**Kick-off: tracked robotic pool cleaner**

Our pool dealers ask for a corded tracked robot that cleans the floor of a home pool while the owner does something else. We plan 60,000 a year. Factory cost should stay below 120 euros with the cable, without the poolside supply.

**The job**
- Clean an 8 x 4 m floor unaided in 1.5 hours, with slopes up to 40 degrees and water up to 5 m deep. The electrics must reach IP68 at that depth.
- Scrub the floor and move 15 m³/h of water through a clean filter.
- Hold back sand of 0.15 mm, take in leaves and pebbles up to 8 mm, and store at least 2.5 litres of dirt.

**The supply**
- It runs from our existing poolside unit: 24 V DC, 7.5 A at most, with a two-pin keyed twist-lock socket. The unit's button is the stop control.
- The robot may draw 120 W in steady running.
- It must be able to work anywhere within 10 m of the unit.

**Handling**
- At most 7.5 kg without the cable, and at most 430 mm wide, 470 mm long and 280 mm high, so that it fits the dealers' shelves.
- People pull it out by hand while it is still full of water; allow 150 N at the handhold.
- The owner empties the dirt from above and renews the scrubbing surface, both without tools.

**Environment and safety**
- It lives in chlorinated water and lies in the sun between uses.
- No opening may let a small child's finger, taken as a 5.6 mm probe, reach the pump's moving parts, even with the dirt container taken out.

Processes and suppliers are open. Please come back with a layout, the reasons for it, and an honest list of what still has to be tested.

## Design

**What the floor and the water ask for**

The floor is 32 m². The robot can't map it, so I want each spot passed at least five times. With a brush 254 mm long, that takes 32 × 5 / (0.254 × 5,400 s) = 0.12 m/s. I choose 0.21 m/s, which gives nine passes.

Three load cases size the rest: 0.5 bar outside the electrics at 5 m, a jammed track, and 150 N at the handhold. The two motors weigh about 1.5 kg. The mass limit leaves 6 kg for everything else, so the body is moulded with 2.5 to 3 mm walls and has no metal frame.

**The pump stands ahead of the basket**

Water rises through a slot in the floor into a lift-out basket, leaves through mesh on four sides, passes an axial impeller and goes out at the rear of the lid. Its jet presses the tracks down.

A pump above the basket would give a shorter robot. Its motor and shaft are 133 mm tall. Under 280 mm, with the floor and lid taken off, the basket would be 118 mm high. Its inlet throat takes 44 mm of that, and on a plan of 220 x 136 mm about 1.7 litres remain. A longer basket would win the volume back, but then the robot is no shorter, and 1.1 kg of motor sits on top. With the motor upright ahead of it, the basket is 220 x 136 mm, reaches 203 mm above the floor and holds about 3 litres above the throat.

**One gearmotor for two tracks**

A gearmotor for each track would steer directly. It would also need a second sealed shaft, two more bearings, two more seals and a second motor bridge. The cost aim decides for one.

The second track still has to be driven. A cross shaft at the rear would add a shaft, bearings and gears behind the basket. The brush already crosses the robot at the front, so it carries the drive. The motor's 12-tooth pinion turns a 42-tooth ring gear inside the right front wheel. That ring drives a pinion on the brush, and a pinion at the brush's other end drives the left wheel.

The brush turns at the motor's 110 rpm, so its tips run at about twice the track's speed and scrub.

**Turning with lost motion**

Each brush pinion turns freely through 240 degrees before its dog meets the brush's. After a reversal the right track therefore runs alone for 480 / 3.5 = 137 degrees of wheel, or 152 mm. With the tracks 348 mm apart, the robot swings 25 degrees.

To add swings up, the controller makes each one with the pump on, then takes up the dogs the other way with the pump off, when the tracks slip. About five shuffles should make a right angle, and a gyro ends the turn.

**Torque, teeth and bearings**

I estimate 1 N m for the brush. Ten newtons of track drag add 10 × 0.064 / 3.5 = 0.18 N m. The gearmotor is rated at 1.5 N m.

In a jam it gives 3 N m, or 200 N at the pinion's 15 mm pitch radius. A standard acetal tooth then sees 200 / (13.5 × 2.5 × 0.245) = 24 MPa. I thicken the pinion's teeth by 0.7 mm at the ring's expense.

The side load is 213 N. It acts 24 mm outside a 6802 bearing, with a 6803 14.5 mm behind it. The 6802 carries 213 × 38.3 / 14.5 = 560 N, against a static rating of about 1,100 N. The gearbox's shaft floats in a pocket of the 316 steel output shaft and sees none of this.

The brush's dogs have 18 mm² of flank at 5.5 mm radius: 30 MPa in a jam, before losses in the meshes.

The TPU tracks are moulded 8 mm short of 940 and stretched on. That saves a tensioner.

**Keeping 5 m of water out**

Both motors and the board share one box of glass-filled PP. At 0.5 bar the water presses its 221 x 109 mm lid down with 1.2 kN, so depth helps the joint. The 3 mm O-ring lies in a groove 2.3 mm deep, squeezed by 23 %. No screw opens a way into the box.

Each shaft passes two pressure-rated lip seals with grease between them. A 2 mm aluminium plate spreads the pump motor's 23 W of heat over the wet lid.

**Dirt in, fingers out**

The intake's soft skirt hangs to 4 mm above the floor. Gates 10.5 mm high at front and rear let pebbles in whichever way the robot runs. The basket's mesh is 100 micrometres. A rubber flap on the throat keeps the dirt in when the pump stops.

All four mesh panels are welded to the basket's frame round their windows. If the long ones only slid in slots, 0.3 mm of play would let sand of 0.15 mm past them. The intake's collar stands in the basket's throat with a gap of 0.7 mm. A soft lip round the collar closes it: suction draws the basket 0.5 mm down on to the lip.

The impeller's inlet has a cage with gaps of 5.3 mm at most, and the outlet has vanes 5.1 mm apart. With free lower ends, the cage's teeth could spread when a finger is pushed in. Those ends therefore stand in notches in a low rim on the box lid, with 0.2 mm of play on each side. The rim takes 2.5 mm of the cage's 28 mm of height, which has to be counted when the waterways are widened.

**Processes at 60,000 a year**

Nearly every piece is injection moulded, with 0.6 degrees of draft on hidden walls:
- ASA for covers that lie in the sun, ABS for the chassis and hidden ducts.
- Acetal for wheels, gears and wet bushings.
- PP for the basket and the cover round it.
- TPE for the brush mat, skirt, throat seal and grommet.

The chassis takes four slides, for flutes, stub axles and drains. The brush tube is sawn from extruded PVC pipe, the pump plate is stamped, and the inlet flap is cut from rubber strip. The output shaft is turned, milled and ground, and the drive flange's bearing seats are bored after moulding.

Motors, bearings, seals, O-rings, connectors, mesh and screws are bought.

**Current and cable**

The pump takes 3.4 A and the drive 1 A, together 106 W. The pump can draw 7 A at start, so the controller ramps it up before it starts the drive, to stay within the supply's 7.5 A.

The floating cable is 16 m long. It runs 10 m along the surface and then 5 m down, so 12 m would fall 3 m short. The extra length costs more, and the 1.5 mm² cores lose 4.4 A × 0.37 Ω = 1.6 V. A clamp above the sealed plug takes the pull. Shunts for both motor currents reveal a stall or a dry pump, so there is no encoder.

**Assembly and service**

The sealed unit is built and closed first, and the cable is plugged in and clamped in the open. The unit goes into the chassis from above, followed by inner cover, front cover, wings and shroud. Brush, guards and gears come next, then wheels and tracks together, and last the basket and lid.

The owner lifts a latch bar, opens the lid 100 degrees and pulls the basket out. The brush mat wraps round its tube and buttons into ten holes, so it is changed with the roller in place.

**Check against the brief**

- Size: met, 388 x 419 x 250 mm without cable and float, against 430 x 470 x 280 mm.
- Mass: not shown. I reckon with 6.5 kg against 7.5 kg, but the pieces' masses still have to be added up from the model.
- Power: met in steady running at the present flow, 106 W against 120 W; the pump's share has to be worked out afresh for 15 m³/h. A stalled drive at its 2 A limit brings it to 130 W until the controller stops it.
- Supply: met in running, 24 V and 4.4 A of the 7.5 A. The unit's button takes the power off both motors. The 7 A at start is to be measured, and the keyed plug tried in the unit's socket.
- Reach: met. A floor 10 m away and 5 m down takes 10 + 5 = 15 m of the 16 m of cable.
- Flow: missed. I estimate 11.3 m³/h through a clean filter. Through the same passages 15 m³/h would take 82 × (15 / 11.3)³ = 190 W at the pump, so those from skirt to grille need more open area, with gaps no wider, and the impeller's blades a pitch that suits the faster flow; both have to be worked out.
- Floor in 1.5 hours: nine passes on paper. The turns are only worked out and must be tested.
- Slopes: to be tested. The robot weighs an estimated 5 N in water. The jet adds at most 3.1 kg/s × 1.5 m/s = 4.7 N. At 40 degrees the tracks need a friction coefficient of 3.2 / 8.5 = 0.38. A wider grille and more flow change the jet, so this sum must be redone with them.
- IP68 at 5 m: to be tested.
- Sand: missed. The mesh is fine enough, but suction opens a 0.5 mm gap at the basket's rim, behind a lip, and a 0.15 mm grain may leak past it. The lid liner's lip needs a soft seal that follows the basket down and still clears the rim as the lid swings; it has to be worked out. The model below has neither this seal nor the new waterways yet, and both hold up its release. The rim's seal, the throat's seal and the panels' welds are to be tested with sand.
- Leaves and pebbles: the gates clear 8 mm; lifting both into the basket is to be tested.
- Scrubbing: to be tested.
- Chlorinated water and sun: ageing is to be tested, above all on the chassis and wheel caps, which are ABS and partly in the sun.
- Dirt volume: met, about 3 litres against 2.5: 201 x 117 mm between the panels, 133 mm high above the throat.
- Finger probe: to be tested. The gaps are 5.3 mm at most, and 5.5 mm when the teeth's play in the box lid's notches is taken up. That leaves 0.1 mm for moulding tolerance and bending, too little for slim PP teeth: they must stand closer or be tied together halfway up before release. The test must show that the teeth don't bend further between their ends when the probe is pushed in.
- Handhold: each grip screw takes 75 N; grip and covers are to be tested at 150 N.
- Emptying and brush change: no tools needed; the force to button the mat is to be tested.
- Cost: not costed; pieces, cable and assembly must be priced against the 120 euros before release. The single gearmotor, the missing tensioner and encoder, and the moulded pieces serve it.

Three more weak spots stay open. The left track depends on the brush's plugs and dogs, whose fatigue under the reversals is still to be calculated. The cable has no swivel, so the controller must balance left and right turns, or a swivel be added. The basket springs are 304 steel, which chlorinated water may pit; they should become 316.

design.py (build123d, millimetres) builds the pieces and their assembly, and ends with product, the parts list, where each made piece names the folder of its shop programs. Its other words: bodies: what moves as one, the first standing still; joins: how the copies of a body hold; joints: a tree, each at 0 in the pose drawn; after: joints that move first; holds_by: the pair that keeps a setting, or hand, or load; stops: copies that meet at the end of a range; couples: gears, screws, belts and cables; followers: pushed along until they touch; rolls: how it runs on the floor; cables: drawn only; order: each copy with the way it comes from, and how far; show: about six seconds of the product at work; comes_out: pulls right out; along: threaded on before the wire is fixed; limbs: a latch, tab or flap that bends as part of its piece; carries: the load of its use; yearly: how many are made in a year; spec: the ratings, loads, sizes and flows of such a product; drives: what moves each axis. Part 1 of 3:

FILE: design.py
"""Tracked robotic pool cleaner. x runs across it (its left is +x), y from the front axle to the rear, z up from the floor."""

import functools
import math

from build123d import *


DRAFT = 0.6  # degrees, on hidden walls, ribs and bosses
SKIN = 2.5  # wall of the covers
WALL = 3  # wall of the chassis
SEAM = 0.4  # gap between two covers
SCREW_PILOT, SCREW_CLEAR, SCREW_BOSS = 3.3, 4.6, 8.6  # for the 4.2 thread-forming screw
SMALL_PILOT, SMALL_CLEAR, SMALL_BOSS = 2.3, 3.3, 6.2  # for the 2.9 thread-forming screw
PIN, PIN_EYE, SMALL_PIN, SMALL_PIN_EYE = 4, 4.55, 3, 3.5  # ISO 8746 grooved pins: the hole that grips, and the one that turns
PP_PIN, PP_SMALL_PIN = PIN - 0.08, SMALL_PIN - 0.08  # the hole that grips in PP, which creeps

# Tracks and wheels. Heights on a wheel count outward from the track's inner edge.
AXLE_Z = 68
TRACK_X, TRACK_WIDTH, TRACK_BAND = 156, 36, 3
TRACK_PITCH, TRACK_TEETH, FRONT_TEETH, REAR_TEETH = 10, 94, 40, 24
TRACK_TOOTH, GUIDE_TOOTH, GUIDE_FROM, GUIDE_TO, TRACK_LIP = 3.5, 10, 24.5, 30, 2.3
FRONT_R, REAR_R = (teeth * TRACK_PITCH / math.tau for teeth in (FRONT_TEETH, REAR_TEETH))
WHEELBASE = 308
REAR_Z = AXLE_Z - FRONT_R + REAR_R
TRACK_LEAN = math.atan2(FRONT_R - REAR_R, WHEELBASE)
TRACK_SHORT = 2  # at each end: the track is drawn as long as it is moulded, 8 short; its wheels stretch it 0.85 %, to about 25 N in each run
TRACK_SPAN = WHEELBASE - 2 * TRACK_SHORT
SPAN_LEAN = math.atan2(FRONT_R - REAR_R, TRACK_SPAN)
TREAD_RIM, TREAD_RIM_WIDTH = 0.7, 1.8
WEB_FROM, WEB_TO, FLANGE_FROM, FLANGE_TO, WHEEL_WIDTH = 21, 23.5, 31, 33.5, 38
FRONT_FLANGE_R, REAR_FLANGE_R, FRONT_NECK_R, REAR_NECK_R = 58, 34, 48, 23
HUB_FROM, HUB_TO, HUB_R = 2, 28, 18.7
BUSH_D, BUSH_FLANGE, STUB_D, KEY_WIDTH = 32, 2.4, 26, 5
STUB_SHOULDER, STUB_END, STUB_BOSS = TRACK_X - 0.6, TRACK_X + 28.4, TRACK_X + 2
CAP_FROM, CAP_TO, BARB, HOOK_WIDE = 35, 37.4, 0.6, 6

# Ring gear and pinions
MODULE, RING_TEETH, PINION_TEETH, BACKLASH = 2.5, 42, 12, 0.4
TOOTH_SHIFT = 0.7  # the pinions' teeth are so much thicker, and the ring's thinner
GEAR_RATIO = RING_TEETH / PINION_TEETH
GEAR_CENTRES = MODULE * (RING_TEETH - PINION_TEETH) / 2
GEAR_ANGLE = math.radians(58)  # both pinions lie on one line through the axle
DRIVE_Y, DRIVE_Z = GEAR_CENTRES * math.cos(GEAR_ANGLE), AXLE_Z + GEAR_CENTRES * math.sin(GEAR_ANGLE)
BRUSH_Y, BRUSH_Z = -DRIVE_Y, 2 * AXLE_Z - DRIVE_Z
PINION_X, PINION_WIDTH, PINION_WEB = 159.5, 13.5, 1.6
SQUARE, SQUARE_D, SQUARE_FROM, SQUARE_TO = 8, 11, 1.1, 10.4  # the drive pinion's seat: 17 MPa on its flanks when a track jams, 8 at the rated torque

# Steering. The brush carries the drive from the right track to the left one, and each of its pinions turns freely on it from one flank of a dog to the other.
# After each reversal the right track therefore runs 152 mm alone, while its own drag holds the left one, and the robot swings 25 degrees; then both run alike, so its runs zigzag across the pool.
# To keep a swing, the controller makes it with the pump on, and takes up the dogs the other way at full speed with the pump off: the tracks then bear only 5 N
# and slip, and the water-filled body comes back some 7 degrees. Five such shuffles make a right angle, to either side, and the gyro ends the turn.
PLUG_DOG, PINION_DOG = 70, 50  # degrees: 240 of each turn are free
DOG_FROM, DOG_TO, SPINDLE_D = 3, 10.2, 7.8  # the dogs carry the torque, either way: 18 mm2 of flank at radius 5.5, 24 MPa when the left track jams

# Brush
BRUSH_R, BRUSH_HALF, MAT_R, FIN_ROWS, FINGERS, FIN_SLIT, FIN_BOW = 39, 127, 25, 18, 19, 1.3, 7  # the floor bends the fins back by 2.8: their pressure, and their allowance for wear
FIN_ROOT, FIN_TIP, FIN_PITCH = 1.5, 0.8, 18
TUBE_D, TUBE_WALL, PLUG_R, JOURNAL_D = 45, 2, 27, 14
MAT_HEM = (360 - (FIN_ROWS - 1) * FIN_PITCH - FIN_BOW) / 2  # degrees on each side of the seam, left bare for the thumb that presses the buttons in; it lies underneath
BUTTONS = [(z, side * 14) for z in range(-100, 101, 50) for side in (-1, 1)]  # along the brush, degrees from the seam
GUARD_X, GUARD_R, BRUSH_BUSH_D = 148.5, 60, 19
GUARD_SCREWS = [(30, 46), (44, 72)]  # y, z

# Chassis
FLOOR_Z, TUB_HALF, TUB_REAR, TUB_CORNER = 14, 139, 278, 30
TUB_PLAN = [(50, -37, 150), (TUB_HALF, -22, 12), (TUB_HALF, TUB_REAR, TUB_CORNER)]
ARCH_R = BRUSH_R + 2.5
RIM_Z = 177
RIM = [(-60, 98), (-14, 98), (2, 140), (66, 140), (75, RIM_Z), (340, RIM_Z)]  # y, z
ARM_X, ARM_BOSS_R, ARM_TOP, SHELF_Z = 126, 21, 72, 44
FAIRING_FROM, FAIRING_TO, FAIRING_X, FAIRING_Z = 64, 284, 155, 7
FLUTE_PITCH, FLUTE_DEPTH = 6, 2.2
INTAKE_Y, INTAKE_LONG, INTAKE_WIDE = 156, 150, 25
DRAIN_PITCH, DRAIN_SLOTS, DRAIN_FROM, DRAIN_TO = 20, 8, 28, 54
DRAIN_PLUGS = [(x, 62) for x in (-60, -20, 20, 60)]  # x, z
SKIRT_LONG, SKIRT_WIDE, SKIRT_Z, SKIRT_LIP, LIP_PITCH = 220, 76, 4, 1, 20
GATES, GATE_Z = [(-60, -40), (-20, 20), (40, 60)], 10.5  # x from, to: no lip hangs there
SKIRT_PLUGS = [(x, INTAKE_Y + y) for x in (-90, -30, 30, 90) for y in (-31, 31)]
PLUG_HOLE, SKIDS, SKID_Y, SKID_RAMP = 4, (-40, 0, 40), (30, 112), 28
SPRINGS, SPRING_D, SPRING_WIRE, SPRING_TOP, SPRING_FREE, SPRING_PEG = [(-85, 205), (85, 205)], 14, 1, 42, 42, 12.5
GUIDES = (133, 225)  # y of the ribs that guide the basket
SEATS, SEAT_GAP = [(40, 178, 244), (104, 116, 244)], 0.5  # x, y from, y to of the ribs on to which suction draws the basket
WING_SCREWS = [(151, 52, 140), (159.5, 168, 152), (66, 286.5, RIM_Z)]  # x, y, top of the chassis' ear; a straight driver passes outside the fairing
WING_GRIPS = (SKIN, 0, SKIN)  # the first also clamps the front cover's ear, and the last the inner cover's
COVER_SCREWS, COVER_SEAT = [(-30, -24.5), (30, -24.5)], 122
BULKHEAD_Y, BULKHEAD_TOP, BULKHEAD_THICK = 100.1, 125.6, 1.6  # between motor bay and filter bay
BAY_DRAINS = [(x, 92) for x in (-108, -20, 20, 108)]

# Motor unit
BOX_PLAN = (-121, 100, -10, 99, 12)  # x from, to; y from, to; corner radius
BOX_FLOOR, BOX_RIM, BOX_WALL, BOX_CORD = 72, 132, 3, 3
BOX_TOP = BOX_RIM + BOX_WALL
BOX_FLANGE, BOX_FLANGE_DEEP, BOX_LIP_Z = 3.8, 6, 121
GROOVE_INSET, GROOVE_WIDE, GROOVE_DEEP = 1.6, 3.9, 2.3  # face groove for a 3 mm cord: squeezed 23 %, filled to 79 %
BOX_SCREWS = [(-107, -16), (-14, -16), (78, -16), (106, 45), (85, 105), (30, 105), (-30, 105), (-95, 105), (-127, 68)]
BOX_LEGS, LEG_Z = [(-85, 72), (66, 78), (66, 36)], 56
GEARBOX_X, PORT_R, PORT_END, PLATE_THICK, PLATE_DISH, PLATE_KEY = 121, 22, 129, 3, 2, 5
PORT_SCREWS = [(28.5 * math.cos(a), 28.5 * math.sin(a)) for a in (GEAR_ANGLE - math.pi / 2, GEAR_ANGLE + math.pi / 2)]
GEARBOX_D, GEARBOX_LONG, CAN_LONG, GEARBOX_PCD, GEARBOX_SHAFT = 36, 39.5, 57, 28, 16
SHAFT_D, SHAFT_FLAT, MOTOR_PILOT = 8, 3, 22
SEAL_X, SEAL_D, SEAL_WIDTH, LAND_D = 146.6, 22, 6, 12  # two pressure-rated lip seals on each shaft, with grease between them
BEARING_X, BEARING_BORE, BEARING_D, BEARING_WIDTH = 140, 15, 24, 5  # 6802 bearing
REAR_BEARING_X, REAR_BEARING_BORE, REAR_BEARING_D = 125.5, 17, 26  # 6803 bearing, as wide
BEARING_SEAT, REAR_BEARING_SEAT = BEARING_D + 0.02, REAR_BEARING_D - 0.08  # bored: the 6802 slides in, the 6803 is pressed in and locates the shaft
SHAFT_FROM, LAND_TO, COLLAR_D, COLLAR_LONG, SHAFT_TAP, SHAFT_DRILL = 125, 159, 19, 2.5, 10, 12.5
POCKET_WIDE, POCKET_LONG, POCKET_R, POCKET_DEEP, POCKET_DRILL, POCKET_MOUTH = 2 * SHAFT_FLAT + 0.1, 10, 2.2, 10.6, 5.5, 7.4  # the gearbox's shaft floats in it
NOSE_FROM, NOSE_R, NOSE_TAPER = 134, 14.6, 0.048
PUMP_Y, PUMP_D, PUMP_LONG, PUMP_PCD, PUMP_SHAFT, PUMP_PILOT, PUMP_TAP = 60, 60, 98, 40, 33, 4, 10
PUMP_PLATE, PUMP_PLATE_PLAN, PUMP_PLATE_SCREWS = 2, (-47, 47, 11, 92, 4), [(x, y) for x in (-40, 40) for y in (18, 85)]
PUMP_FACE, PUMP_SEAL_Z, PUMP_SCREW_CLEAR, IMPELLER_SEAT = BOX_RIM - PUMP_PLATE, BOX_RIM + 4, 4.5, 9
SUMP_Z, IMPELLER_R, IMPELLER_HUB, IMPELLER_HIGH, BLADES, BLADE_SWEEP = 26, 35, 11, 24, 3, 100
BLADE_Z, ROOT_PITCH, TIP_PITCH, CAMBER = 16, 44, 27, 0.12  # the pitch is less by the camber at the leading edge, and more at the trailing one
BLADE_THICK, BLADE_EDGE = 2, 0.9
LID_RIBS, LID_FRONT_RIBS = (-98, -74, -50, 50, 64), (-17, 17)
CLAMP_Z, CLAMP_SPAN, CLAMP_THICK, CLAMP_BITE, POST_DEEP = 202, 14.5, 7, 0.8, 11
BOARD_X, BOARD_Y, BOARD_Z, BOARD_WIDE, BOARD_LONG, BOARD_THICK = 67, 52, 83, 54, 80, 1.6
BOARD_HOLES = [(x, y) for x in (-22.5, 22.5) for y in (-35.5, 35.5)]
SOCKETS = {"supply": (11, 31, 7.92), "pump": (-19, 18, 3.96), "drive": (-19, -20, 2.5)}  # x, y, pitch: JST VH and XH, so that no plug fits another's header
PIN_HOLES, PLUG_HIGH = {"supply": 1.7, "pump": 1.7, "drive": 1}, {"supply": 16.2, "pump": 16.2, "drive": 9.8}
POUCH_X, POUCH_Y = -70, 70

# Inner cover and impeller shroud
DECK_TOP, COLLAR_TOP, BAY_GAP = RIM_Z + SKIN, 188, 1.6
FLOAT_PLAN, FLOAT_THICK, FLOAT_PEGS, FLOAT_HOLE = (-121, -58, 14, 82, 6), 20, [(-102, 52), (-75, 70)], 3
RING_Z, RING_R, CAGE_PITCH, INLET_FRONT = 163, 36, 10.5, 41
SHROUD_HALF, SHROUD_TOP, MOUTH_Y, VANES, VANE_PITCH, VANE_DEEP = 56, 202.6, 83, 17, 6.3, 7
MOUTH_TOP, MOUTH_FOOT, KNEE_Y, KNEE_Z = 217, 104, 70, 206.5  # the mouth leans, to face the jet; the roof rises to it at 45 degrees from a knee that passes under the front cover
DECK_SCREWS, SHROUD_SCREWS = ([(side * x, y) for side in (-1, 1)] for x, y in ((42, 33), (63, 88)))

# Filter basket
BASKET_HALF, BASKET_FRONT, BASKET_REAR, BASKET_LOW, BASKET_WALL, BASKET_LIFT = 110, 112, 248, 26, 2, 325
BASKET_Y = (BASKET_FRONT + BASKET_REAR) / 2
PANEL_LOW, PANEL_HIGH, PANEL_THICK, PANEL_BORDER, MESH = 30, 158, 7, 8, 0.3
PANEL_RIB, PANEL_FLANGE, PANEL_PLAY, MULLION, MULLION_X, BACKING = 3.2, 2.4, 0.3, 8, 40, 0.5
HANDLE_Z, HANDLE_HALF, HANDLE_REACH = 194, 107.5, 58
DOOR_HINGE_X, DOOR_HINGE_Y, DOOR_HINGE_Z, CATCH_Z, THROAT_Z = 70, 108, 30, 44, 70
BEAD_Z, BEAD_GAP = 184, 0.4
FLAP_PEGS, FLAP_THICK, FLAP_HOLE = [(x, INTAKE_Y - 24) for x in (-60, -20, 20, 60)], 1.5, 2.5

# Front cover: its middle line as (y, z), its half width as (z, x), its corner radius as (z, r)
COVER_FRONT = [(-48, 78), (-46.5, 100), (-42, 125), (-34, 150), (-24, 175), (-16, 192), (-7, 204), (6, 212), (26, 217.5), (48, 221), (72, 224.5)]
COVER_SIDE = [(70, 147), (140, 145.5), (170, 143), (190, 137), (205, 126), (215, 116), (226, 101)]
COVER_CORNER = [(70, 26), (130, 29), (152, 38), (186, 62), (205, 56), (226, 28)]
COVER_BOW = 13
COVER_HEM = [(-90, 88), (-26, 88, 14), (-17, 114), (-2, 135), (8, 140), (62, 140), (72, 178)]  # y, z
LID_EDGE = [(93, 170), (90, 191), (88, 205), (84, 219), (75.5, 232), (74, 260)]  # y, z
SCOOP = [(102, -56, 72, 10), (108, -43, 84, 10), (130, -37, 103, 12.5), (152, -29, 119, 18.5), (170, -21, 121, 24), (184, -15, 110, 27), (198, -11, 96, 22)]  # z, y of its floor, half width, bow
POCKET = [(128, -42, 66), (139, -34, 76), (149, -25, 83), (159, -12, 86), (174, 5, 87), (195, 20, 87), (230, 36, 87)]  # z, y of its floor, half width
GRIP_Z, GRIP_LIP, GRIP_HALF, GRIP_REAR, GRIP_WALL = 183, 195, 107, 38, 4
GRIP_SCREWS = [(-95, 22), (95, 22)]
GROMMET_X, GROMMET_Y, GROMMET_Z, GROMMET_D, CABLE_D = 80, 60, 221, 29, 9
RECESS_HALF, RECESS_Z = 52, 219
VENT_RIBS = [70, 78, 86, 94]
AIR_HOLE, COVER_AIR, GRIP_AIR, LID_AIR = 2.5, (0, 56), (30, 16), (35, 200)  # they let the air out as the robot sinks

# Lid: y, half width and height of its seam, height of its crown, depth of the outlet's channel
LID_ROWS = [(62, 139, 177, 236, 0), (90, 137, 191, 241, 0), (120, 136, 205, 244, 0), (150, 133, 215.5, 246.5, 0), (190, 127, 225, 248.5, 0), (225, 119, 231, 250, 2),
            (250, 111, 234, 250.5, 4), (266, 99, 235.5, 250, 4.5), (278, 80, 236, 248.5, 4.5)]
LID_REAR, CHANNEL_HALF = 277, 50
GRILLE_PITCH, GRILLE_SLOT, GRILLE_SLOTS, GRILLE_ROWS = 7, 5, 12, [(226, 244), (246.5, 264)]
TICK_PITCH, TICKS = 15.5, 8
HINGE_X, HINGE_Y, HINGE_Z, LID_OPEN, KNUCKLE, CHEEK = 44, 284, 235, 100, 5, 4
LINER_Z, LINER_HALF, WELL_Z = 203, 109.7, 226
LINER_SCREWS = [(x, y) for x in (-58, 58) for y in (145, 205)]
LATCH_HALF, LATCH_FRONT, LATCH_REAR, LATCH_TOP, HOOK_X = 65, 54, 72.6, 238, 33
PIVOT_Y, PIVOT_Z, LATCH_LIFT = 70, 230, 20
LEAF_ROOT, LEAF_TIP, LEAF_THICK, LEAF_Y = -26, 8, 2.6, 75.7

# Side wing, from its tip to the middle of the rear: points on its seam, its crease and the top of its lip
WING_ROWS = [((143.5, -3, 156), (164, -1, 152.5), (182, 2, 149.5)), ((145, 28, 166), (166, 28, 158), (185, 28, 146.5)), ((143.8, 58, 177), (164, 58, 166), (186, 58, 143)),
             ((139.6, 90, 189.5), (161, 90, 176), (185, 90, 138.5)), ((137.5, 120, 204), (159, 120, 187), (182, 120, 134)), ((134.5, 150, 214.5), (157, 150, 196), (177, 150, 137)),
             ((128.5, 190, 224), (152, 190, 205.5), (171, 190, 150)), ((120.5, 225, 230), (145, 226, 212.5), (165, 228, 166)), ((112.5, 250, 233), (133, 258, 215), (152, 265, 173)),
             ((100.5, 266.5, 234.5), (112, 278, 215), (125, 287, 176)), ((80, 277.5, 235), (83, 286, 215), (87, 295, 177)), ((40, 277.5, 235), (40, 286.5, 215), (40, 296, 177)),
             ((0.2, 277.5, 235), (0.2, 286.5, 215), (0.2, 296, 177))]
WING_LIP = 7.5

# Cable float, on the floor beyond the cable's arc
EGG_LONG, EGG_D, EGG_X, EGG_Y = 120, 60, 420, 60
EGG_SLIT, EGG_NOTCH, EGG_RECESS = 18, 49, 1.1  # from its middle, and their depth
PLUG_D, PLUG_X, PLUG_Y = 28, 360, -60  # the 16 m of cable between float and plug are drawn short


# ---------------------------------------------------------------- sketches and bodies that several pieces use

def tan(degrees):
    return math.tan(math.radians(degrees))


def level(z, x=0, y=0):
    """The horizontal plane through a point."""
    return Plane(origin=(x, y, z), x_dir=(1, 0, 0), z_dir=(0, 0, 1))


def across(x, y=0, z=0):
    """The plane square to the axles through a point; a sketch on it is in y and z."""
    return Plane(origin=(x, y, z), x_dir=(0, 1, 0), z_dir=(1, 0, 0))


def along(y, x=0, z=0):
    """The plane square to the way of travel through a point; a sketch on it is in x and z, and it faces forward."""
    return Plane(origin=(x, y, z), x_dir=(1, 0, 0), z_dir=(0, -1, 0))


def polar(radius, angle):
    return Vector(radius * math.cos(angle), radius * math.sin(angle))


def rect(x0, x1, y0, y1, radius=0):
    return [(x0, y0, radius), (x1, y0, radius), (x1, y1, radius), (x0, y1, radius)]


def both_sides(half):
    """The corners of a symmetric outline from those of its +x half."""
    return [*half, *((-p[0], *p[1:]) for p in reversed(half))]


def outline(corners, inset=0.0):
    """A closed wire through corners (x, y) or (x, y, radius), moved inward by inset."""
    spots = [Vector(*c[:2]) for c in corners]
    turn = math.copysign(1, sum(a.cross(b).Z for a, b in zip(spots, spots[1:] + spots[:1])))
    bends = []
    for k, corner in enumerate(corners):
        come, go = (spots[k] - spots[k - 1]).normalized(), (spots[(k + 1) % len(spots)] - spots[k]).normalized()
        tip = spots[k] + Vector(0, 0, turn).cross(come + go) * (inset / (1 + come.dot(go)))
        radius = max(corner[2] - inset * math.copysign(1, turn * come.cross(go).Z), 0.3) if len(corner) > 2 and corner[2] else 0
        half = math.acos(max(-1, min(1, come.dot(go)))) / 2
        reach = radius * math.tan(half)
        bends.append([tip - come * reach, tip + (go - come).normalized() * radius * (1 / math.cos(half) - 1), tip + go * reach] if radius else [tip])
    edges = []
    for bend, following in zip(bends, bends[1:] + bends[:1]):
        edges += [Edge.make_three_point_arc(*bend)] if len(bend) > 1 else []
        edges.append(Edge.make_line(bend[-1], following[0]))
    return Wire(edges)


def tapered(wire_at, plane, height, draft=DRAFT):
    """The outline wire_at(inset) drawn from the plane over height; a positive draft narrows it on the way."""
    if not draft:
        return Solid.extrude(Face(plane * wire_at(0)), plane.z_dir * height)
    return Solid.make_loft([plane * wire_at(0), plane.offset(height) * wire_at(abs(height) * tan(draft))], ruled=True)


def prism(corners, plane, height, draft=DRAFT, inset=0.0):
    return tapered(lambda more: outline(corners, inset + more), plane, height, draft)


def turned(profile, plane=Plane.XY):
    """The profile (radius, height) revolved about the plane's normal."""
    return Solid.revolve(Face(plane * (Plane.XZ * outline(profile))), 360, Axis(plane.origin, plane.z_dir))


def peg(diameter, plane, height, draft=DRAFT):
    return turned([(0, 0), (diameter / 2, 0), (diameter / 2 - abs(height) * tan(draft), height), (0, height)], plane)


def pilot(plane, depth, diameter=SCREW_PILOT, draft=DRAFT):
    """A hole with a lead-in whose mouth lies on the plane; depth runs along the normal, or against it if negative."""
    way, r, taper = math.copysign(1, depth), diameter / 2, tan(draft)
    return turned([(0, -way), (r + 0.55, -way), (r + 0.55, 0), (r + 5 * taper, 0.6 * way), (r + (5.6 - abs(depth)) * taper, depth), (0, depth)], plane)


def screw_boss(x, y, z, skin):
    """A hollow boss that stands on the height z and rises into the body skin."""
    return (peg(SCREW_BOSS - 0.6, level(z, x, y), 45, -DRAFT) - pilot(level(z, x, y), 46)) & skin


def fin(profile, x, thick, top, way=-1):
    """A plate at x with that profile in y and z: thick at the height top, and thicker by the draft below it (way -1) or above it (way 1)."""
    return prism(profile, across(x - 10), 20, 0) & prism(rect(x - thick / 2, x + thick / 2, -100, 400), level(top), way * 90, -0.5)


def cut(*tools):
    add(list(tools), mode=Mode.SUBTRACT)


def mirror_of(body):
    return body.mirror(Plane.YZ)


def with_mirror(*bodies):
    return [*bodies, *map(mirror_of, bodies)]


def between(rows, at, keys=None):
    """The row at that key, on smooth curves through the given rows that never overshoot them. The key is a row's first number, unless keys are given."""
    keys = keys or [r[0] for r in rows]
    rates = [[(v - u) / (q - p) for u, v in zip(a, b)] for a, b, p, q in zip(rows, rows[1:], keys, keys[1:])]
    slopes = [rates[0], *([2 * p * q / (p + q) if p * q > 0 else 0 for p, q in zip(a, b)] for a, b in zip(rates, rates[1:])), rates[-1]]
    k = min(max(sum(key <= at for key in keys) - 1, 0), len(rows) - 2)
    h = keys[k + 1] - keys[k]
    t = (at - keys[k]) / h
    return [(1 + 2 * t) * (1 - t) ** 2 * a + t * (1 - t) ** 2 * h * p + t * t * (3 - 2 * t) * b + t * t * (t - 1) * h * q for a, b, p, q in zip(rows[k], rows[k + 1], slopes[k], slopes[k + 1])]


def stations(rows, count, inset=0.0):
    """Evenly spaced rows along the curve that each row's first two numbers draw, moved to its right by inset."""
    keys = [0]
    for a, b in zip(rows, rows[1:]):
        keys.append(keys[-1] + math.dist(a[:2], b[:2]))
    for k in range(count):
        back, row, ahead = (between(rows, keys[-1] * k / (count - 1) + d, keys) for d in (-2, 0, 2))
        way = Vector(ahead[0] - back[0], ahead[1] - back[1]).normalized()
        yield [row[0] + inset * way.Y, row[1] - inset * way.X, *row[2:]]


def arch(half, steps, floor=None):
    """A closed section: a spline through the points of its +x half (from the middle outward) and their mirror images, closed by a chord, or down to the height floor."""
    points = [Vector(-x, y, z) for x, y, z in half[:0:-1]] + [Vector(*p) for p in half]
    back = [points[-1], *(Vector(p.X, p.Y, floor) for p in (points[-1], points[0]) if floor), points[0]]
    return Wire([Edge.make_spline(points, parameters=[-s for s in steps[:0:-1]] + steps), *(Edge.make_line(a, b) for a, b in zip(back, back[1:]))])


def bowed(y, z, half, corner, bow, back):
    """A horizontal section whose bowed front lies at y, with round corners and sides that run on to back (forward, if back is less than y)."""
    way, flat = math.copysign(1, back - y), half - corner
    slope = math.atan(2 * bow / flat)
    centre = (flat, y + way * (bow * (1 + 2 * corner * math.sin(slope) / flat) + corner * math.cos(slope)))
    front = flat + corner * math.sin(slope)
    points = [(front * f, y + way * (abs(centre[1] - y) - corner * math.cos(slope)) * f * f, z) for f in (0, 0.3, 0.56, 0.76, 0.9)]
    points += [(flat + corner * math.sin(a), centre[1] - way * corner * math.cos(a), z) for a in (slope + (math.pi / 2 - slope) * k / 4 for k in range(5))]
    return arch(points + [(half, centre[1] + (back - centre[1]) * f, z) for f in (0.15, 0.45, 1)], [0, 2.8, 5.2, 7.1, 8.4, 9.4, 10.3, 11.2, 12.1, 13, 14.3, 16.7, 21])


# ---------------------------------------------------------------- covers

def cover_half_width(z, inset=0.0):
    below, here, above = (between(COVER_SIDE, z + d)[1] for d in (-1, 0, 1))
    return here - inset * math.hypot(1, (above - below) / 2)


@functools.cache
def cover_hull(inset):
    """The nose as one smooth body, inset below its outer face."""
    return Solid.make_loft([bowed(y, z, cover_half_width(z, inset), between(COVER_CORNER, z)[1] - inset, COVER_BOW, 190 - inset) for y, z in stations(COVER_FRONT, 21, inset)])


def hollow(rows, corner, bow, inset):
    """A hollow in the nose, lofted through rows of height, floor and half width."""
    return Solid.make_loft([bowed(y, z, half + inset, corner + inset, bow, -110) for y, z, half in stations([(y, z, half) for z, y, half in rows], 11, inset)])


def scoop(inset):
    """The shield-shaped field below the grip: its floor follows the bow of the nose."""
    sections = []
    for y, z, half, bow in stations([(y, z, *rest) for z, y, *rest in SCOOP], 13, inset):
        floor = [((half + inset) * f, y + bow * (half * f / 110) ** 2, z) for f in (0, 0.3, 0.55, 0.72, 0.84)]
        edge = floor[-1][1]
        sections.append(arch(floor + [((half + inset) * f, edge + dy, z) for f, dy in ((0.93, 1), (1, -1), (1.06, -7), (1.1, -18), (1.13, -40))], [0, 3, 5.5, 7.2, 8.4, 9.3, 10.1, 11, 12.2, 14.4]))
    return Solid.make_loft(sections)


def grip_seat(inset):
    """The room that the grip takes in the nose: a shelf at each end of the pocket."""
    room = prism(both_sides([(GRIP_HALF + 6, -70), (GRIP_HALF - 2, GRIP_REAR, 14)]), level(GRIP_Z - inset), 60, -1, -inset)
    return room - prism(rect(-72, 72, 6, 100), level(170), 33 - inset, 2, inset)


@functools.cache
def cover_body(inset):
    with BuildPart() as body:
        add(cover_hull(inset))
        add(prism(rect(-LATCH_HALF + 1, LATCH_HALF - 1, 52, 100, 5), level(210), 18.5 - inset, 8, inset - 2))  # pad under the latch bar
        add(peg(GROMMET_D + 4 - 2 * inset, level(208, GROMMET_X, GROMMET_Y), GROMMET_Z - 208 - inset, 5))
        cut(peg(GROMMET_D + 1 + 2 * inset, level(GROMMET_Z - inset, GROMMET_X, GROMMET_Y), 20, -20))
        cut(prism(rect(-RECESS_HALF, RECESS_HALF, 44, 110, 4), level(RECESS_Z - inset), 20, -6, -inset))
        cut(scoop(inset))
        cut(hollow(POCKET, 18, 3, inset))
        cut(grip_seat(inset))
    return body.part


def cover_trim(inset=0.0):
    """The cover's outline from the side: hem, wheel arch and the seam to the lid."""
    return prism([*COVER_HEM, *((y - SEAM, z) for y, z in [(91.5, 178), *LID_EDGE[1:4], (79, 226.5)]), (78.3, 270), (-90, 270)], across(-200), 400, 0, inset)


def curtain():
    """A thin wall that stiffens the left wing and keeps the inner cover's edge down on the tub's rim."""
    foot, plan, lean = level(DECK_TOP + 0.3), both_sides(TUB_PLAN), (RIM_Z - FLOOR_Z) * tan(DRAFT)
    return (prism(plan, foot, 60, -0.55, -lean - 1.1) - prism(plan, foot, 60, 0.55, 0.3 - lean)) & prism(rect(0.9, 200, BULKHEAD_Y, 320), foot, 60, -0.6)


def make_front_cover():
    x, y, z = WING_SCREWS[0]
    with BuildPart() as vents:  # ribbed riser under the lid's edge
        add(with_mirror(prism(rect(LATCH_HALF - 3, 103, 75.6, 82), level(212), 30), *(prism(rect(at - 1.5, at + 1.5, 71.5, 77), level(212), 30) for at in VENT_RIBS)))
        add(lid_hull(SKIN + 0.6), mode=Mode.INTERSECT)
    with BuildPart() as cover:
        add([cover_body(0), vents.part])
        cut(cover_body(SKIN), peg(GROMMET_D + 0.8, level(GROMMET_Z, GROMMET_X, GROMMET_Y), 20, -1))
        add(cover_trim(), mode=Mode.INTERSECT)
        add([screw_boss(*at, COVER_SEAT, cover_body(SKIN / 2)) for at in COVER_SCREWS]
            + with_mirror(prism([(144, y - 7), (x + 5.5, y - 6, 4), (x + 5.5, y + 6, 4), (144, y + 7)], level(z), SKIN)))  # bosses and ears
        cut(*with_mirror(peg(SCREW_CLEAR, level(z - 1, x, y), 5, 0)),
            *(peg(SCREW_CLEAR, level(GRIP_Z - 4, *at), 6, 0) for at in GRIP_SCREWS), peg(20, level(GROMMET_Z - 4, GROMMET_X, GROMMET_Y), 6, 0), peg(AIR_HOLE, level(RECESS_Z - 4, *COVER_AIR), 6, 0),
            *with_mirror(prism(rect(HOOK_X - 5, HOOK_X + 5, 56, PIVOT_Y - 2.5, 1), level(RECESS_Z - 4), 6, 0)), prism(rect(-SHROUD_HALF - 2, SHROUD_HALF + 2, 77.2, 100, 2), level(205), 30, 0))
    return cover.part


def grip_arch(inset=0.0):
    """The room for the hand under the grip."""
    return prism(both_sides([(60, GRIP_LIP, 160), (GRIP_HALF - 2, GRIP_Z - 1), (GRIP_HALF - 2, 150)]), along(60), 140, 0, inset)


def make_grip():
    end = GRIP_SCREWS[1][0]
    with BuildPart() as grip:
        add(cover_hull(0))
        cut(cover_hull(GRIP_WALL))
        add(grip_seat(-SEAM) - grip_arch(), mode=Mode.INTERSECT)
        add([screw_boss(*at, GRIP_Z, cover_hull(GRIP_WALL / 2)) for at in GRIP_SCREWS])
        ribs = [prism(rect(2 - end, end - 2, y - 1.2, y + 1.2), level(GRIP_Z + 20.5), 20, -DRAFT) for y in (GRIP_SCREWS[1][1], GRIP_REAR - 4)]
        webs = with_mirror(prism(rect(end - 3.6, end - 1.8, GRIP_SCREWS[1][1] + 2.4, GRIP_REAR - 3.2), level(GRIP_Z + 2), 40, -DRAFT))
        add([rib & cover_hull(GRIP_WALL / 2) for rib in ribs + webs])  # ribs behind the fingers' room
        cut(*with_mirror(peg(AIR_HOLE, level(GRIP_Z + 22, *GRIP_AIR), 20, -1)))
    return grip.part


def make_grommet():
    r = CABLE_D / 2
    with BuildPart() as grommet:
        add(turned([(r + 0.8, -SKIN - 2.5), (9.6, -SKIN - 2.5), (11.4, -SKIN - 0.6), (11.4, -SKIN), (10, -SKIN), (10, 0), (GROMMET_D / 2, 0), (GROMMET_D / 2, 1.2), (GROMMET_D / 2 - 1.5, 2.2), (r + 1.5, 2.8), (r, 1.6), (r, -SKIN)]))
    return grommet.part


def lid_height(x, y, inset=0.0):
    def top(x, y):
        _, half, seam, crown, channel = between(LID_ROWS, y)
        u, edge = abs(x) / half, min(max((abs(x) - CHANNEL_HALF + 6) / 10, 0), 1)
        return crown - (crown - seam) * (0.17 * u ** 2 + 0.83 * u ** 5.2) - channel * (1 - edge * edge * (3 - 2 * edge))
    return top(x, y) - inset * math.sqrt(1 + (top(x + 0.5, y) - top(x - 0.5, y)) ** 2 + (top(x, y + 0.5) - top(x, y - 0.5)) ** 2)


@functools.cache
def lid_hull(inset):
    """The lid as one smooth body, inset below its outer face. It runs on a little past the seam."""
    sections = []
    for k in range(25):
        y = LID_ROWS[0][0] + (LID_ROWS[-1][0] + 2 - inset / 4 - LID_ROWS[0][0]) * k / 24
        half = between(LID_ROWS, y)[1] + 5 - inset / 3
        places = [0, 18, 32, 40, 44.5, 49, 53.5, 58, *(58 + (half - 58) * f for f in (0.12, 0.3, 0.5, 0.7, 0.86, 1))]
        sections.append(arch([(x, y, lid_height(x, y, inset)) for x in places], [*places[:8], 65, 76, 88, 100, 110, 118], 140 - inset))
    return Solid.make_loft(sections)


def lid_trim(inset=0.0):
    """The lid's outline from the side."""
    seam = [Vector(-200, y, z + inset) for y, _, z, _, _ in LID_ROWS[1:]]
    front = [Vector(-200, y + inset, z + inset) for y, z in LID_EDGE[1:]]
    rear = [seam[-1], Vector(-200, 300, seam[-1].Z), Vector(-200, 300, front[-1].Z), front[-1]]
    edges = [Edge.make_spline(seam), *(Edge.make_line(a, b) for run in (rear, front) for a, b in zip(run, run[1:]))]
    return Solid.extrude(Face(Wire(edges)), (400, 0, 0))


def behind_lid(inset):
    """What lies behind the lid's leaning rear wall."""
    return prism([(LID_REAR - inset + 2.4, 224), (LID_REAR - inset - 6.8, 270), (320, 270), (320, 224)], across(-200), 400, 0)


@functools.cache
def lid_body(inset):
    return lid_hull(inset) - behind_lid(inset)


def make_lid():
    lug = [(PIVOT_Y - 6, LATCH_TOP - 3), (PIVOT_Y - 0.5, LATCH_TOP - 3), (PIVOT_Y + 1, PIVOT_Z + 3.6), (74.9, PIVOT_Z + 3.6), (75.5, 236.4), (90, 238), (89.5, 235), (PIVOT_Y + 3, PIVOT_Z - 3.6), (PIVOT_Y - 3, PIVOT_Z - 3.6), (PIVOT_Y - 6, PIVOT_Z + 2)]
    knuckle = [(274.4, 242.5), (275.6, 236), (HINGE_Y - 4.2, 236), (HINGE_Y - 4, HINGE_Z - 4.3, 4), (HINGE_Y + 4.3, HINGE_Z - 4.3, 4), (HINGE_Y + 4.3, HINGE_Z + 4.3, 4)]
    with BuildPart() as lid:
        add(lid_body(0))
        cut(lid_body(SKIN))
        add(prism(rect(LEAF_TIP - 6, LEAF_TIP + 2, LEAF_Y - 2, LEAF_Y + 2.2), level(PIVOT_Z + 2), 5.5, -DRAFT))  # tab for the latch's spring
        add(lid_trim(), mode=Mode.INTERSECT)
        add([peg(SCREW_BOSS - 0.6, level(WELL_Z, *at), lid_height(*at, SKIN / 2) - WELL_Z, -DRAFT) for at in LINER_SCREWS]
            + with_mirror(fin(lug, HOOK_X + 9, 3.6, PIVOT_Z - 5, 1), fin(knuckle, HINGE_X, KNUCKLE, HINGE_Z - 5, 1) & fin(knuckle, HINGE_X, KNUCKLE, HINGE_Z + 7)))
        slots = [prism(rect(x - GRILLE_SLOT / 2, x + GRILLE_SLOT / 2, *row, 1.5), level(238), 20, -1) for x in ((k - (GRILLE_SLOTS - 1) / 2) * GRILLE_PITCH for k in range(GRILLE_SLOTS)) for row in GRILLE_ROWS]
        ticks = [prism([(70, lid_height(x, 70) - 1), (98, lid_height(x, 98) + 0.2), (98, 260), (70, 260)], across(x - 0.7), 1.4, 0) for x in ((k - (TICKS - 1) / 2) * TICK_PITCH for k in range(TICKS))]
        ticks = [tick - prism(rect(-70, 70, 60, 74.9), level(220), 50, 0) for tick in ticks]
        cut(*slots, *ticks, *with_mirror(peg(AIR_HOLE, level(238, *LID_AIR), 20, -1)), *(pilot(level(WELL_Z, *at), lid_height(*at, SKIN + 1) - WELL_Z) for at in LINER_SCREWS),
            peg(SMALL_PIN, across(-60, PIVOT_Y, PIVOT_Z), 120, 0), peg(PIN_EYE, across(-60, HINGE_Y, HINGE_Z), 120, 0))
    return lid.part


def mouth_line():
    """The joint between shroud and lid liner, as y and z."""
    return [(0, MOUTH_TOP), (MOUTH_Y, MOUTH_TOP), (MOUTH_FOOT, SHROUD_TOP), (BASKET_FRONT, SHROUD_TOP)]


def under_mouth(inset=0.0):
    return prism([*mouth_line(), (BASKET_FRONT, 100), (0, 100)], across(-80), 160, 0, inset)


def liner_body(inset):
    plan = both_sides([(SHROUD_HALF, MOUTH_Y - SKIN, 3), (SHROUD_HALF, BASKET_FRONT + 0.3, 4), (LINER_HALF, BASKET_FRONT + 0.3, 4), (LINER_HALF, BASKET_REAR + 0.6, 4), (66, 269, 12)])
    with BuildPart() as body:
        add(prism(plan, level(LINER_Z + inset), 62, -DRAFT, inset))
        cut(under_mouth(SHROUD_TOP - LINER_Z - inset), *(peg(11 + 2 * inset, level(WELL_Z - SKIN + inset, *at), -30, -3) for at in LINER_SCREWS))
    return body.part


def liner_mouth():
    half = SHROUD_HALF - SKIN - 0.4
    return prism(rect(-half, half, MOUTH_Y + 0.4, BASKET_FRONT - BAY_GAP - SKIN, 1), level(LINER_Z - 1), MOUTH_TOP - SHROUD_TOP + SKIN + 2, 1)


def make_lid_liner():
    """Closes the top of the basket, and leads the pump's jet under the lid to the grille. Its lip stays inside the basket's rim when suction draws the basket down on to its seats."""
    lip = BASKET_WALL + 0.2
    with BuildPart() as liner:
        add(liner_body(0))
        cut(liner_body(SKIN))
        add(prism(basket_plan(), level(LINER_Z), -2.6, 14, lip) - prism(basket_plan(), level(LINER_Z), -3, -1, lip + 1.9))
        add(lid_hull(SKIN + 0.4), mode=Mode.INTERSECT)
        cut(liner_mouth(), *(peg(SCREW_CLEAR, level(WELL_Z - 4, *at), 6, 0) for at in LINER_SCREWS),
            *with_mirror(prism(rect(HOOK_X + 6.6, HOOK_X + 11.4, MOUTH_Y - 5, MOUTH_Y + 2), level(PIVOT_Z - 1), 20, -1)))  # the slits take the lid's lugs
    return liner.part


def make_latch_bar():
    under, catch = LATCH_TOP - 3, RECESS_Z - SKIN - 0.3
    plan = both_sides([(LATCH_HALF - 9, LATCH_FRONT, 5), (LATCH_HALF, LATCH_FRONT + 9, 4), (LATCH_HALF, LATCH_REAR, 1)])
    hook = [(60, under + 1), (62.5, catch - 5), (65, catch - 5), (PIVOT_Y, catch - 0.8), (PIVOT_Y, catch), (PIVOT_Y - 2.7, catch), (PIVOT_Y - 2.7, PIVOT_Z - 7), (PIVOT_Y + 3.2, PIVOT_Z - 3), (PIVOT_Y + 3.2, PIVOT_Z + 2), (LATCH_REAR - 0.4, under + 1)]
    leaf = [(LEAF_ROOT - 1, LATCH_REAR - LEAF_THICK - 0.1), (LEAF_TIP, LEAF_Y - LEAF_THICK), (LEAF_TIP, LEAF_Y), (LEAF_ROOT - 1, LATCH_REAR - 0.1)]
    gusset = Solid.make_loft([level(under + 1, HOOK_X) * outline(rect(-6, 6, 62.5, 65)), level(catch + 1, HOOK_X) * outline(rect(-1, 3, 62.8, 64.7))])
    with BuildPart() as latch:
        add(prism(plan, level(under - 2), 5, 1))
        chamfer([e for e in latch.edges().group_by(Axis.Z)[-1] if e.center().Y < LATCH_REAR - 3], 0.6)
        cut(prism(both_sides([(LATCH_HALF - 10, LATCH_FRONT + 2.4, 3), (LATCH_HALF - 2.4, LATCH_FRONT + 10, 2), (LATCH_HALF - 2.4, 90)]), level(under), -3, 0))
        add(with_mirror(fin(hook, HOOK_X + 2.2, 3.4, catch - 6, 1), gusset))
        cut(prism(rect(LEAF_ROOT, LEAF_TIP + 2, PIVOT_Y - 1.2, 80), level(under - 1), 5, 0))
        add(prism(leaf, level(under), 3, 0))  # spring that shuts the latch; it is drawn free, 0.5 into the lid's tab
        cut(peg(SMALL_PIN_EYE, across(-50, PIVOT_Y, PIVOT_Z), 100, 0))
    return latch.part


def wing_rows():
    rows = [[v for point in row for v in point] for row in WING_ROWS]
    keys = [0]
    for a, b in zip(rows, rows[1:]):
        keys.append(keys[-1] + math.dist(a[3:5], b[3:5]))
    return [[Vector(*row[i:i + 3]) for i in (0, 3, 6)] for row in (between(rows, keys[-1] * k / 29, keys) for k in range(30))]


def wing_line(seam, crease, lip, inset):
    """The wing's section from its seam to the foot of its lip, inset below the outer face: a shoulder, a soft crease, a flank and the lip."""
    out = Vector(lip.X - seam.X, lip.Y - seam.Y).normalized()
    side = out.cross(Vector(0, 0, 1))
    corners = [seam, crease - side * (crease - seam).dot(side), lip, lip + out * 0.4 - Vector(0, 0, WING_LIP)]
    inward = [(b - a).normalized().cross(side) for a, b in zip(corners, corners[1:])]
    top, knee, edge, foot = corners[0] + inward[0] * inset, *(p + (a + b) * (inset / (1 + a.dot(b))) for p, a, b in zip(corners[1:], inward, inward[1:])), corners[3] - out * inset
    return [top, knee + (top - knee) * 0.22, knee, knee + (edge - knee) * 0.12, edge, foot]


def wing_loft(inset, close):
    """The body between the wing's face at that inset and the line of points close(row), which leads back from foot to seam."""
    sections = []
    for row in wing_rows():
        line, back = wing_line(*row, inset), close(row)
        runs = [line[:2], line[1:4], line[3:5], line[4:], [line[5], back[0][0]], *back, [back[-1][-1], line[0]]]
        sections.append(Wire([Edge.make_bezier(*run) for run in runs]))
    return Solid.make_loft(sections)


def wing_inside(row):
    line = wing_line(*row, SKIN)[::-1]
    return [line[:2], line[1:3], line[2:5], line[4:]]


@functools.cache
def under_wing(inset):
    """The room below the wing, up to inset below its outer face."""
    def floor(row):
        top, *_, foot = wing_line(*row, inset)
        out = Vector(foot.X - top.X, foot.Y - top.Y).normalized()
        return [[Vector(foot.X, foot.Y, 110) + out * 3, Vector(top.X, top.Y, 110) - out * 7]]
    return wing_loft(inset, floor)


@functools.cache
def make_left_wing():
    top, *_, edge, foot = wing_line(*wing_rows()[0], SKIN / 2)
    turn = math.radians(LID_OPEN)
    rest = [(HINGE_Y + y * math.cos(turn) + z * math.sin(turn), HINGE_Z + z * math.cos(turn) - y * math.sin(turn)) for y, z in
            ((LID_REAR - HINGE_Y - (z - 236) / 5, z - HINGE_Z) for z in (240, 243))]  # where the open lid's rear wall comes to lie
    cheek = [(279, 228), (HINGE_Y - 4.4, HINGE_Z + 4.4, 4), (HINGE_Y + 4.6, HINGE_Z + 4.4), *rest, (rest[1][0] + 1, 180), (285.5, 213)]
    with BuildPart() as wing:
        add(wing_loft(0, wing_inside))
        tip = [(top.X + 0.6, top.Y + 0.3), (edge.X - 0.6, edge.Y + 0.2), (edge.X - 0.6, edge.Y + 2.6), (top.X + 0.6, top.Y + 2.7)]
        add(prism(tip, level(foot.Z + 0.2), 20, 0) & under_wing(SKIN / 2) - prism([(140, 150.5), (185, foot.Z), (185, 130), (140, 130)], along(20), 40, 0))  # the lip runs on round the tip
        add(curtain() & under_wing(SKIN / 2))
        add([screw_boss(x, y, z + grip, under_wing(SKIN / 2)) for (x, y, z), grip in zip(WING_SCREWS, WING_GRIPS)])
        add([fin(cheek, HINGE_X + side * (KNUCKLE + CHEEK + 1) / 2, CHEEK, HINGE_Z + 8) - under_wing(SKIN / 2) for side in (-1, 1)])
        cut(peg(PIN, across(20, HINGE_Y, HINGE_Z), 40, 0))
    return wing.part


def make_right_wing():
    with BuildPart() as wing:
        add(mirror_of(make_left_wing()))
    return wing.part


def egg(inset):
    long, r = EGG_LONG / 2 - inset, EGG_D / 2 - inset
    profile = Edge.make_ellipse(long, r, start_angle=0, end_angle=180)
    return Solid.revolve(Face(Wire([profile, Edge.make_line((-long, 0), (long, 0))])), 360, Axis.X).rotate(Axis.X, -90)


def make_float_half():
    """Two alike are hot-plate welded round the cable: the tongue on one side of each lies in the rebate of the other."""
    wall = CABLE_D / 2 + 0.8
    with BuildPart() as half:
        add([egg(0) & prism(rect(-EGG_LONG, EGG_LONG, -EGG_D, EGG_D), level(0), EGG_D, 0), egg(SKIN / 2 + 0.1) & prism(rect(-EGG_LONG, EGG_LONG, 8, EGG_D), level(0), -1.2, 0)])
        cut(egg(SKIN), peg(CABLE_D, across(-EGG_LONG), 2 * EGG_LONG, 0), egg(SKIN / 2) & prism(rect(-EGG_LONG, EGG_LONG, -EGG_D, -7.8), level(0), 1.3, 0))
        add([prism(rect(-EGG_LONG, EGG_LONG, side * wall, side * (wall + 1.5)), level(0), EGG_D, -DRAFT) & egg(SKIN / 2) for side in (-1, 1)])  # they seal an air chamber on each side of the cable
        add(with_mirror(prism(rect(24, 25.5, -wall - 0.5, wall + 0.5), level(0), EGG_D, -DRAFT) & egg(SKIN / 2) - peg(CABLE_D - CLAMP_BITE, across(0), EGG_LONG, 0)))  # they pinch the cable
        marks = [rect(x - wide / 2, x + wide / 2, side * near, side * EGG_D) for x, wide, near in ((EGG_SLIT, 1.6, 21), (EGG_NOTCH, 5, 10)) for side in (-1, 1)]
        cut(*with_mirror(*(prism(mark, level(3.5), EGG_D, -1) - egg(EGG_RECESS) for mark in marks)))  # slits and notches beside the seam; blind, to keep the air in
    return half.part


# ---------------------------------------------------------------- tracks, wheels and gears; z runs outward along the axle

def on_track(s, out):
    """The point s along the pitch line from the track's nose, and out from that line. x runs from the front axle to the rear one."""
    centres, straight = math.hypot(TRACK_SPAN, FRONT_R - REAR_R), TRACK_SPAN
    wrap = math.pi / 2 + SPAN_LEAN
    half = FRONT_R * wrap + straight + REAR_R * (math.pi - wrap)
    s = (s * 2 * half / (TRACK_TEETH * TRACK_PITCH) + half) % (2 * half) - half
    run = abs(s) - FRONT_R * wrap
    if run < 0:
        point = polar(FRONT_R + out, math.pi - abs(s) / FRONT_R)
    elif run < straight:
        point = polar(FRONT_R + out, math.pi - wrap) + polar(run, -SPAN_LEAN)
    else:
        point = Vector(centres, 0) + polar(REAR_R + out, math.pi - wrap - (run - straight) / REAR_R)
    return point.X, math.copysign(point.Y, s)


def track_loop(out):
    rear, angle = Vector(math.hypot(TRACK_SPAN, FRONT_R - REAR_R), 0), math.pi / 2 - SPAN_LEAN
    nose, tail = [polar(FRONT_R + out, a) for a in (angle, math.pi, -angle)], [rear + polar(REAR_R + out, a) for a in (-angle, 0, angle)]
    return Wire([Edge.make_three_point_arc(*nose), Edge.make_line(nose[2], tail[0]), Edge.make_three_point_arc(*tail), Edge.make_line(tail[2], nose[0])])

def make_track():
    # Moulded in the outline in which it runs, not as a round ring
    band, tread = TRACK_BAND / 2, AXLE_Z - FRONT_R

    def lug(s, root, tip, height):
        return [on_track(s + a, b) for a, b in ((-root / 2, math.copysign(1, height)), (root / 2, math.copysign(1, height)), (tip / 2, height), (-tip / 2, height))]

    teeth = [k * TRACK_PITCH for k in range(TRACK_TEETH)]
    with BuildPart() as track:
        extrude(Face(track_loop(band), [track_loop(-band)]), TRACK_WIDTH, dir=(0, 0, 1))
        extrude(level(GUIDE_TO) * Face(track_loop(0), [track_loop(-band - TRACK_LIP)]), TRACK_WIDTH - GUIDE_TO, dir=(0, 0, 1))  # bead along the outer edge
        for z in (0, TRACK_WIDTH - TREAD_RIM_WIDTH):  # low rims that frame the fields between the tread ribs
            extrude(level(z) * Face(track_loop(band + TREAD_RIM), [track_loop(0)]), TREAD_RIM_WIDTH, dir=(0, 0, 1))
        add([prism(lug(s, 4.4, 2.4, -band - TRACK_TOOTH), level(1), GUIDE_FROM, 0) for s in teeth]
            + [prism(lug(s, 5.8, 2.4, -band - GUIDE_TOOTH), level(GUIDE_FROM), GUIDE_TO - GUIDE_FROM, 0) for s in teeth])
        ribs = [(0.3, 5.6, 4.6, band + 0.3), (4, 5.6, 2.4, tread), (TRACK_WIDTH - 4, 5.6, 2.4, tread), (TRACK_WIDTH - 0.3, 5.6, 4.6, band + 0.3)]  # tread ribs, bevelled at both ends
        add([Solid.make_loft([level(z) * outline(lug(s, *rib)) for z, *rib in ribs], ruled=True) for s in teeth[::2]])
    return track.part


def sprocket(teeth, inset):
    """A wheel's outline, with a gap for each inner tooth of the track."""
    pitch_r = teeth * TRACK_PITCH / math.tau
    tip, root = pitch_r - TRACK_BAND / 2 - inset, pitch_r - TRACK_BAND / 2 - TRACK_TOOTH - 1.1 - inset
    mouth, floor, step = (3.25 + inset) / pitch_r, (2.85 + inset) / pitch_r, math.tau / teeth
    edges = []
    for a in (k * step for k in range(teeth)):
        gap = [polar(tip, a - mouth), polar(root, a - floor), polar(root, a + floor), polar(tip, a + mouth)]
        edges += [*(Edge.make_line(p, q) for p, q in zip(gap, gap[1:])), Edge.make_three_point_arc(gap[-1], polar(tip, a + step / 2), polar(tip, a + step - mouth))]
    return Wire(edges)


def gear(teeth, root, tip, thickness, inset):
    """Involute teeth at 20 degrees, one of them on +x; thickness is a tooth's on the pitch circle."""
    pitch_r, pressure = MODULE * teeth / 2, math.radians(20)
    base, step = pitch_r * math.cos(pressure), math.tau / teeth

    def half(r):
        roll = math.acos(min(base / r, 1))
        return thickness / 2 / pitch_r + math.tan(pressure) - pressure - math.tan(roll) + roll - inset / r

    start = max(root, base)
    flank = [(r, half(r)) for r in (start - inset, (start + tip) / 2, tip - inset)]
    edges = []
    for a in (k * step for k in range(teeth)):
        up, down = [polar(r, a - h) for r, h in flank], [polar(r, a + h) for r, h in flank[::-1]]
        foot = [polar(root - inset, a + flank[0][1] * 0.9), polar(root - inset, a + step - flank[0][1] * 0.9)] if root < base else []
        gap = [down[-1], *foot, polar(flank[0][0], a + step - flank[0][1])]
        edges += [Edge.make_three_point_arc(*up), Edge.make_line(up[-1], down[0]), Edge.make_three_point_arc(*down), *(Edge.make_line(p, q) for p, q in zip(gap, gap[1:]))]
    return Wire(edges)


def ring_gear(inset):
    pitch_r = MODULE * RING_TEETH / 2
    return gear(RING_TEETH, pitch_r - 0.6 * MODULE, pitch_r + 1.2 * MODULE, (math.pi * MODULE + BACKLASH) / 2 + TOOTH_SHIFT, inset - 0.1)


def wheel_face(neck_r, flange_r):
    """Web, neck, flange and hub, which both wheels have. The track's guide teeth run between drum and flange."""
    bore = BUSH_D / 2 + 0.2
    add(turned([(bore - 1, WEB_FROM), (neck_r + 2.5, WEB_FROM), (neck_r + 2.5, FLANGE_FROM), (flange_r - 1, FLANGE_FROM), (flange_r, FLANGE_FROM + 1), (flange_r - 0.2, WHEEL_WIDTH - 1), (flange_r - 0.7, WHEEL_WIDTH),
                (flange_r - 2.6, WHEEL_WIDTH), (flange_r - 2.8, FLANGE_TO), (neck_r + 0.15, FLANGE_TO), (neck_r, WEB_TO), (HUB_R, WEB_TO), (HUB_R - 0.1, HUB_TO), (bore - 1, HUB_TO)]))
    add(peg(2 * HUB_R + 0.2, level(WEB_FROM), HUB_FROM - WEB_FROM))
    cut(turned([(0, 0), (bore + 0.6, 0), (bore + 0.6, HUB_FROM), (bore, HUB_FROM + 0.6), (bore - 0.27, HUB_TO), (bore - 0.27, HUB_TO + 1), (0, HUB_TO + 1)]))


def sector(inner, outer, half_angle, middle=0.0, inset=0.0):
    a, b = (math.radians(middle + s * half_angle) for s in (-1, 1))
    near, far = ([polar(r, angle) for angle in (a + inset / r, (a + b) / 2, b - inset / r)] for r in (inner + inset, outer - inset))
    return Wire([Edge.make_three_point_arc(*far), Edge.make_line(far[2], near[2]), Edge.make_three_point_arc(*near[::-1]), Edge.make_line(near[0], far[0])])


def make_front_wheel():
    with BuildPart() as wheel:
        add(tapered(lambda inset: sprocket(FRONT_TEETH, inset), level(WEB_TO), -WEB_TO))
        cut(tapered(ring_gear, level(0), WEB_FROM), peg(2 * FRONT_NECK_R + 2, level(WEB_FROM - 1), 5, 0))
        wheel_face(FRONT_NECK_R, FRONT_FLANGE_R)
        cut(*(tapered(lambda inset: sector(HUB_R + 6, FRONT_NECK_R - 0.2, 24, 45 + 90 * k), level(WEB_FROM - 1), 5, 0) for k in range(4)))  # windows between the spokes
        add([prism(rect(HUB_R - 1, FRONT_NECK_R + 1, -0.9, 0.9), level(WEB_TO), 3).rotate(Axis.Z, 90 * k + a) for k in range(4) for a in (-16, 0, 16)])
    return wheel.part


def make_rear_wheel():
    with BuildPart() as wheel:
        add(tapered(lambda inset: sprocket(REAR_TEETH, inset), level(WEB_TO), -WEB_TO))
        cut(peg(2 * REAR_R - 16.4, level(0), WEB_FROM), peg(2 * REAR_NECK_R + 2, level(WEB_FROM - 1), 5, 0))
        wheel_face(REAR_NECK_R, REAR_FLANGE_R)
        cut(*(tapered(lambda inset: sector(HUB_R + 0.8, REAR_NECK_R - 0.2, 20, 45 + 90 * k), level(WEB_FROM - 1), 5, 0) for k in range(4)))  # slots for the cap's hooks
    return wheel.part


def hook_lane(neck_r, margin):
    """The strip of x in which two of a cap's hooks stand."""
    middle = (neck_r - 1) * math.sqrt(0.5)
    return middle - HOOK_WIDE / 2 - margin, middle + HOOK_WIDE / 2 + margin


def cap_hooks(neck_r):
    """Four hooks that snap behind a wheel's web. They catch at 45 degrees and let go at about 25 N: the front cap is drawn off by a hook in its centre hole, the rear one pried at its notches."""
    r, catch = neck_r - 0.35, WEB_FROM - 0.05
    section = [(r - 1.9, CAP_FROM + 0.5), (r - 1.3, catch - 3), (r - 0.3, catch - 3), (r + 0.15 + BARB, catch - BARB - 0.4), (r + 0.15 + BARB, catch - BARB), (r, catch + 0.15), (r, CAP_FROM + 0.5)]
    cut(*with_mirror(prism(rect(*hook_lane(neck_r, 1.5), -70, 70), level(CAP_FROM), -5, 0)))
    add(with_mirror(*(turned(section) & prism(rect(*hook_lane(neck_r, 0), 0, side * 70), level(CAP_FROM + 0.5), -20, 1) for side in (-1, 1))))


def make_front_cap():
    r = FRONT_FLANGE_R - 3.1
    with BuildPart() as cap:
        add(turned([(1.5, CAP_FROM), (r - 2.4, CAP_FROM), (r - 2.2, FLANGE_TO), (r, FLANGE_TO), (r - 0.2, CAP_TO - 1.2), (r - 2.6, CAP_TO), (2.2, CAP_TO), (1.5, CAP_TO - 0.7)]))
        cap_hooks(FRONT_NECK_R)
    return cap.part


def make_rear_cap():
    r, top = REAR_NECK_R + 1.5, WHEEL_WIDTH - 0.4
    with BuildPart() as cap:
        add(turned([(0, CAP_FROM), (r - 1.4, CAP_FROM), (r - 1.2, FLANGE_TO), (r, FLANGE_TO), (r - 0.2, top - 1), (r - 1.2, top), (r - 4, top), (r - 4.7, top - 0.7), (r - 5.4, top),
                    (9.7, top), (9, top - 0.7), (8.3, top), (0, top)]))
        cap_hooks(REAR_NECK_R)
    return cap.part


def make_wheel_bushing():
    low, high, bore = STUB_SHOULDER - TRACK_X, STUB_END - TRACK_X - 0.1, STUB_D / 2 + 0.1
    with BuildPart() as bush:
        add(turned([(bore + 0.9, low), (HUB_R - 0.2, low), (HUB_R - 0.2, low + BUSH_FLANGE), (BUSH_D / 2, low + BUSH_FLANGE), (BUSH_D / 2 - 0.27, high - 0.6), (BUSH_D / 2 - 0.9, high), (bore, high), (bore + 0.3, low + 0.6)]))
        add(prism(rect(bore - 2, bore + 1, 0.1 - KEY_WIDTH / 2, KEY_WIDTH / 2 - 0.1), level(high - 5), -16))  # lug in the stub's slot
    return bush.part


def make_retaining_disc():
    seat, under = STUB_BOSS - TRACK_X, STUB_END - TRACK_X
    with BuildPart() as disc:
        add(turned([(SCREW_CLEAR / 2, seat), (6.4, seat), (7, seat + 0.6), (7.4, under), (HUB_R - 0.2, under), (HUB_R - 0.2, under + 1.8), (HUB_R - 0.9, under + 2.5), (5.2, under + 2.5), (4.8, seat + 2.5), (SCREW_CLEAR / 2, seat + 2.5)]))
        add(prism(rect(6.5, STUB_D / 2 - 0.4, 0.7 - KEY_WIDTH / 2, KEY_WIDTH / 2 - 0.7), level(under), -3))  # lug in the stub's slot
    return disc.part
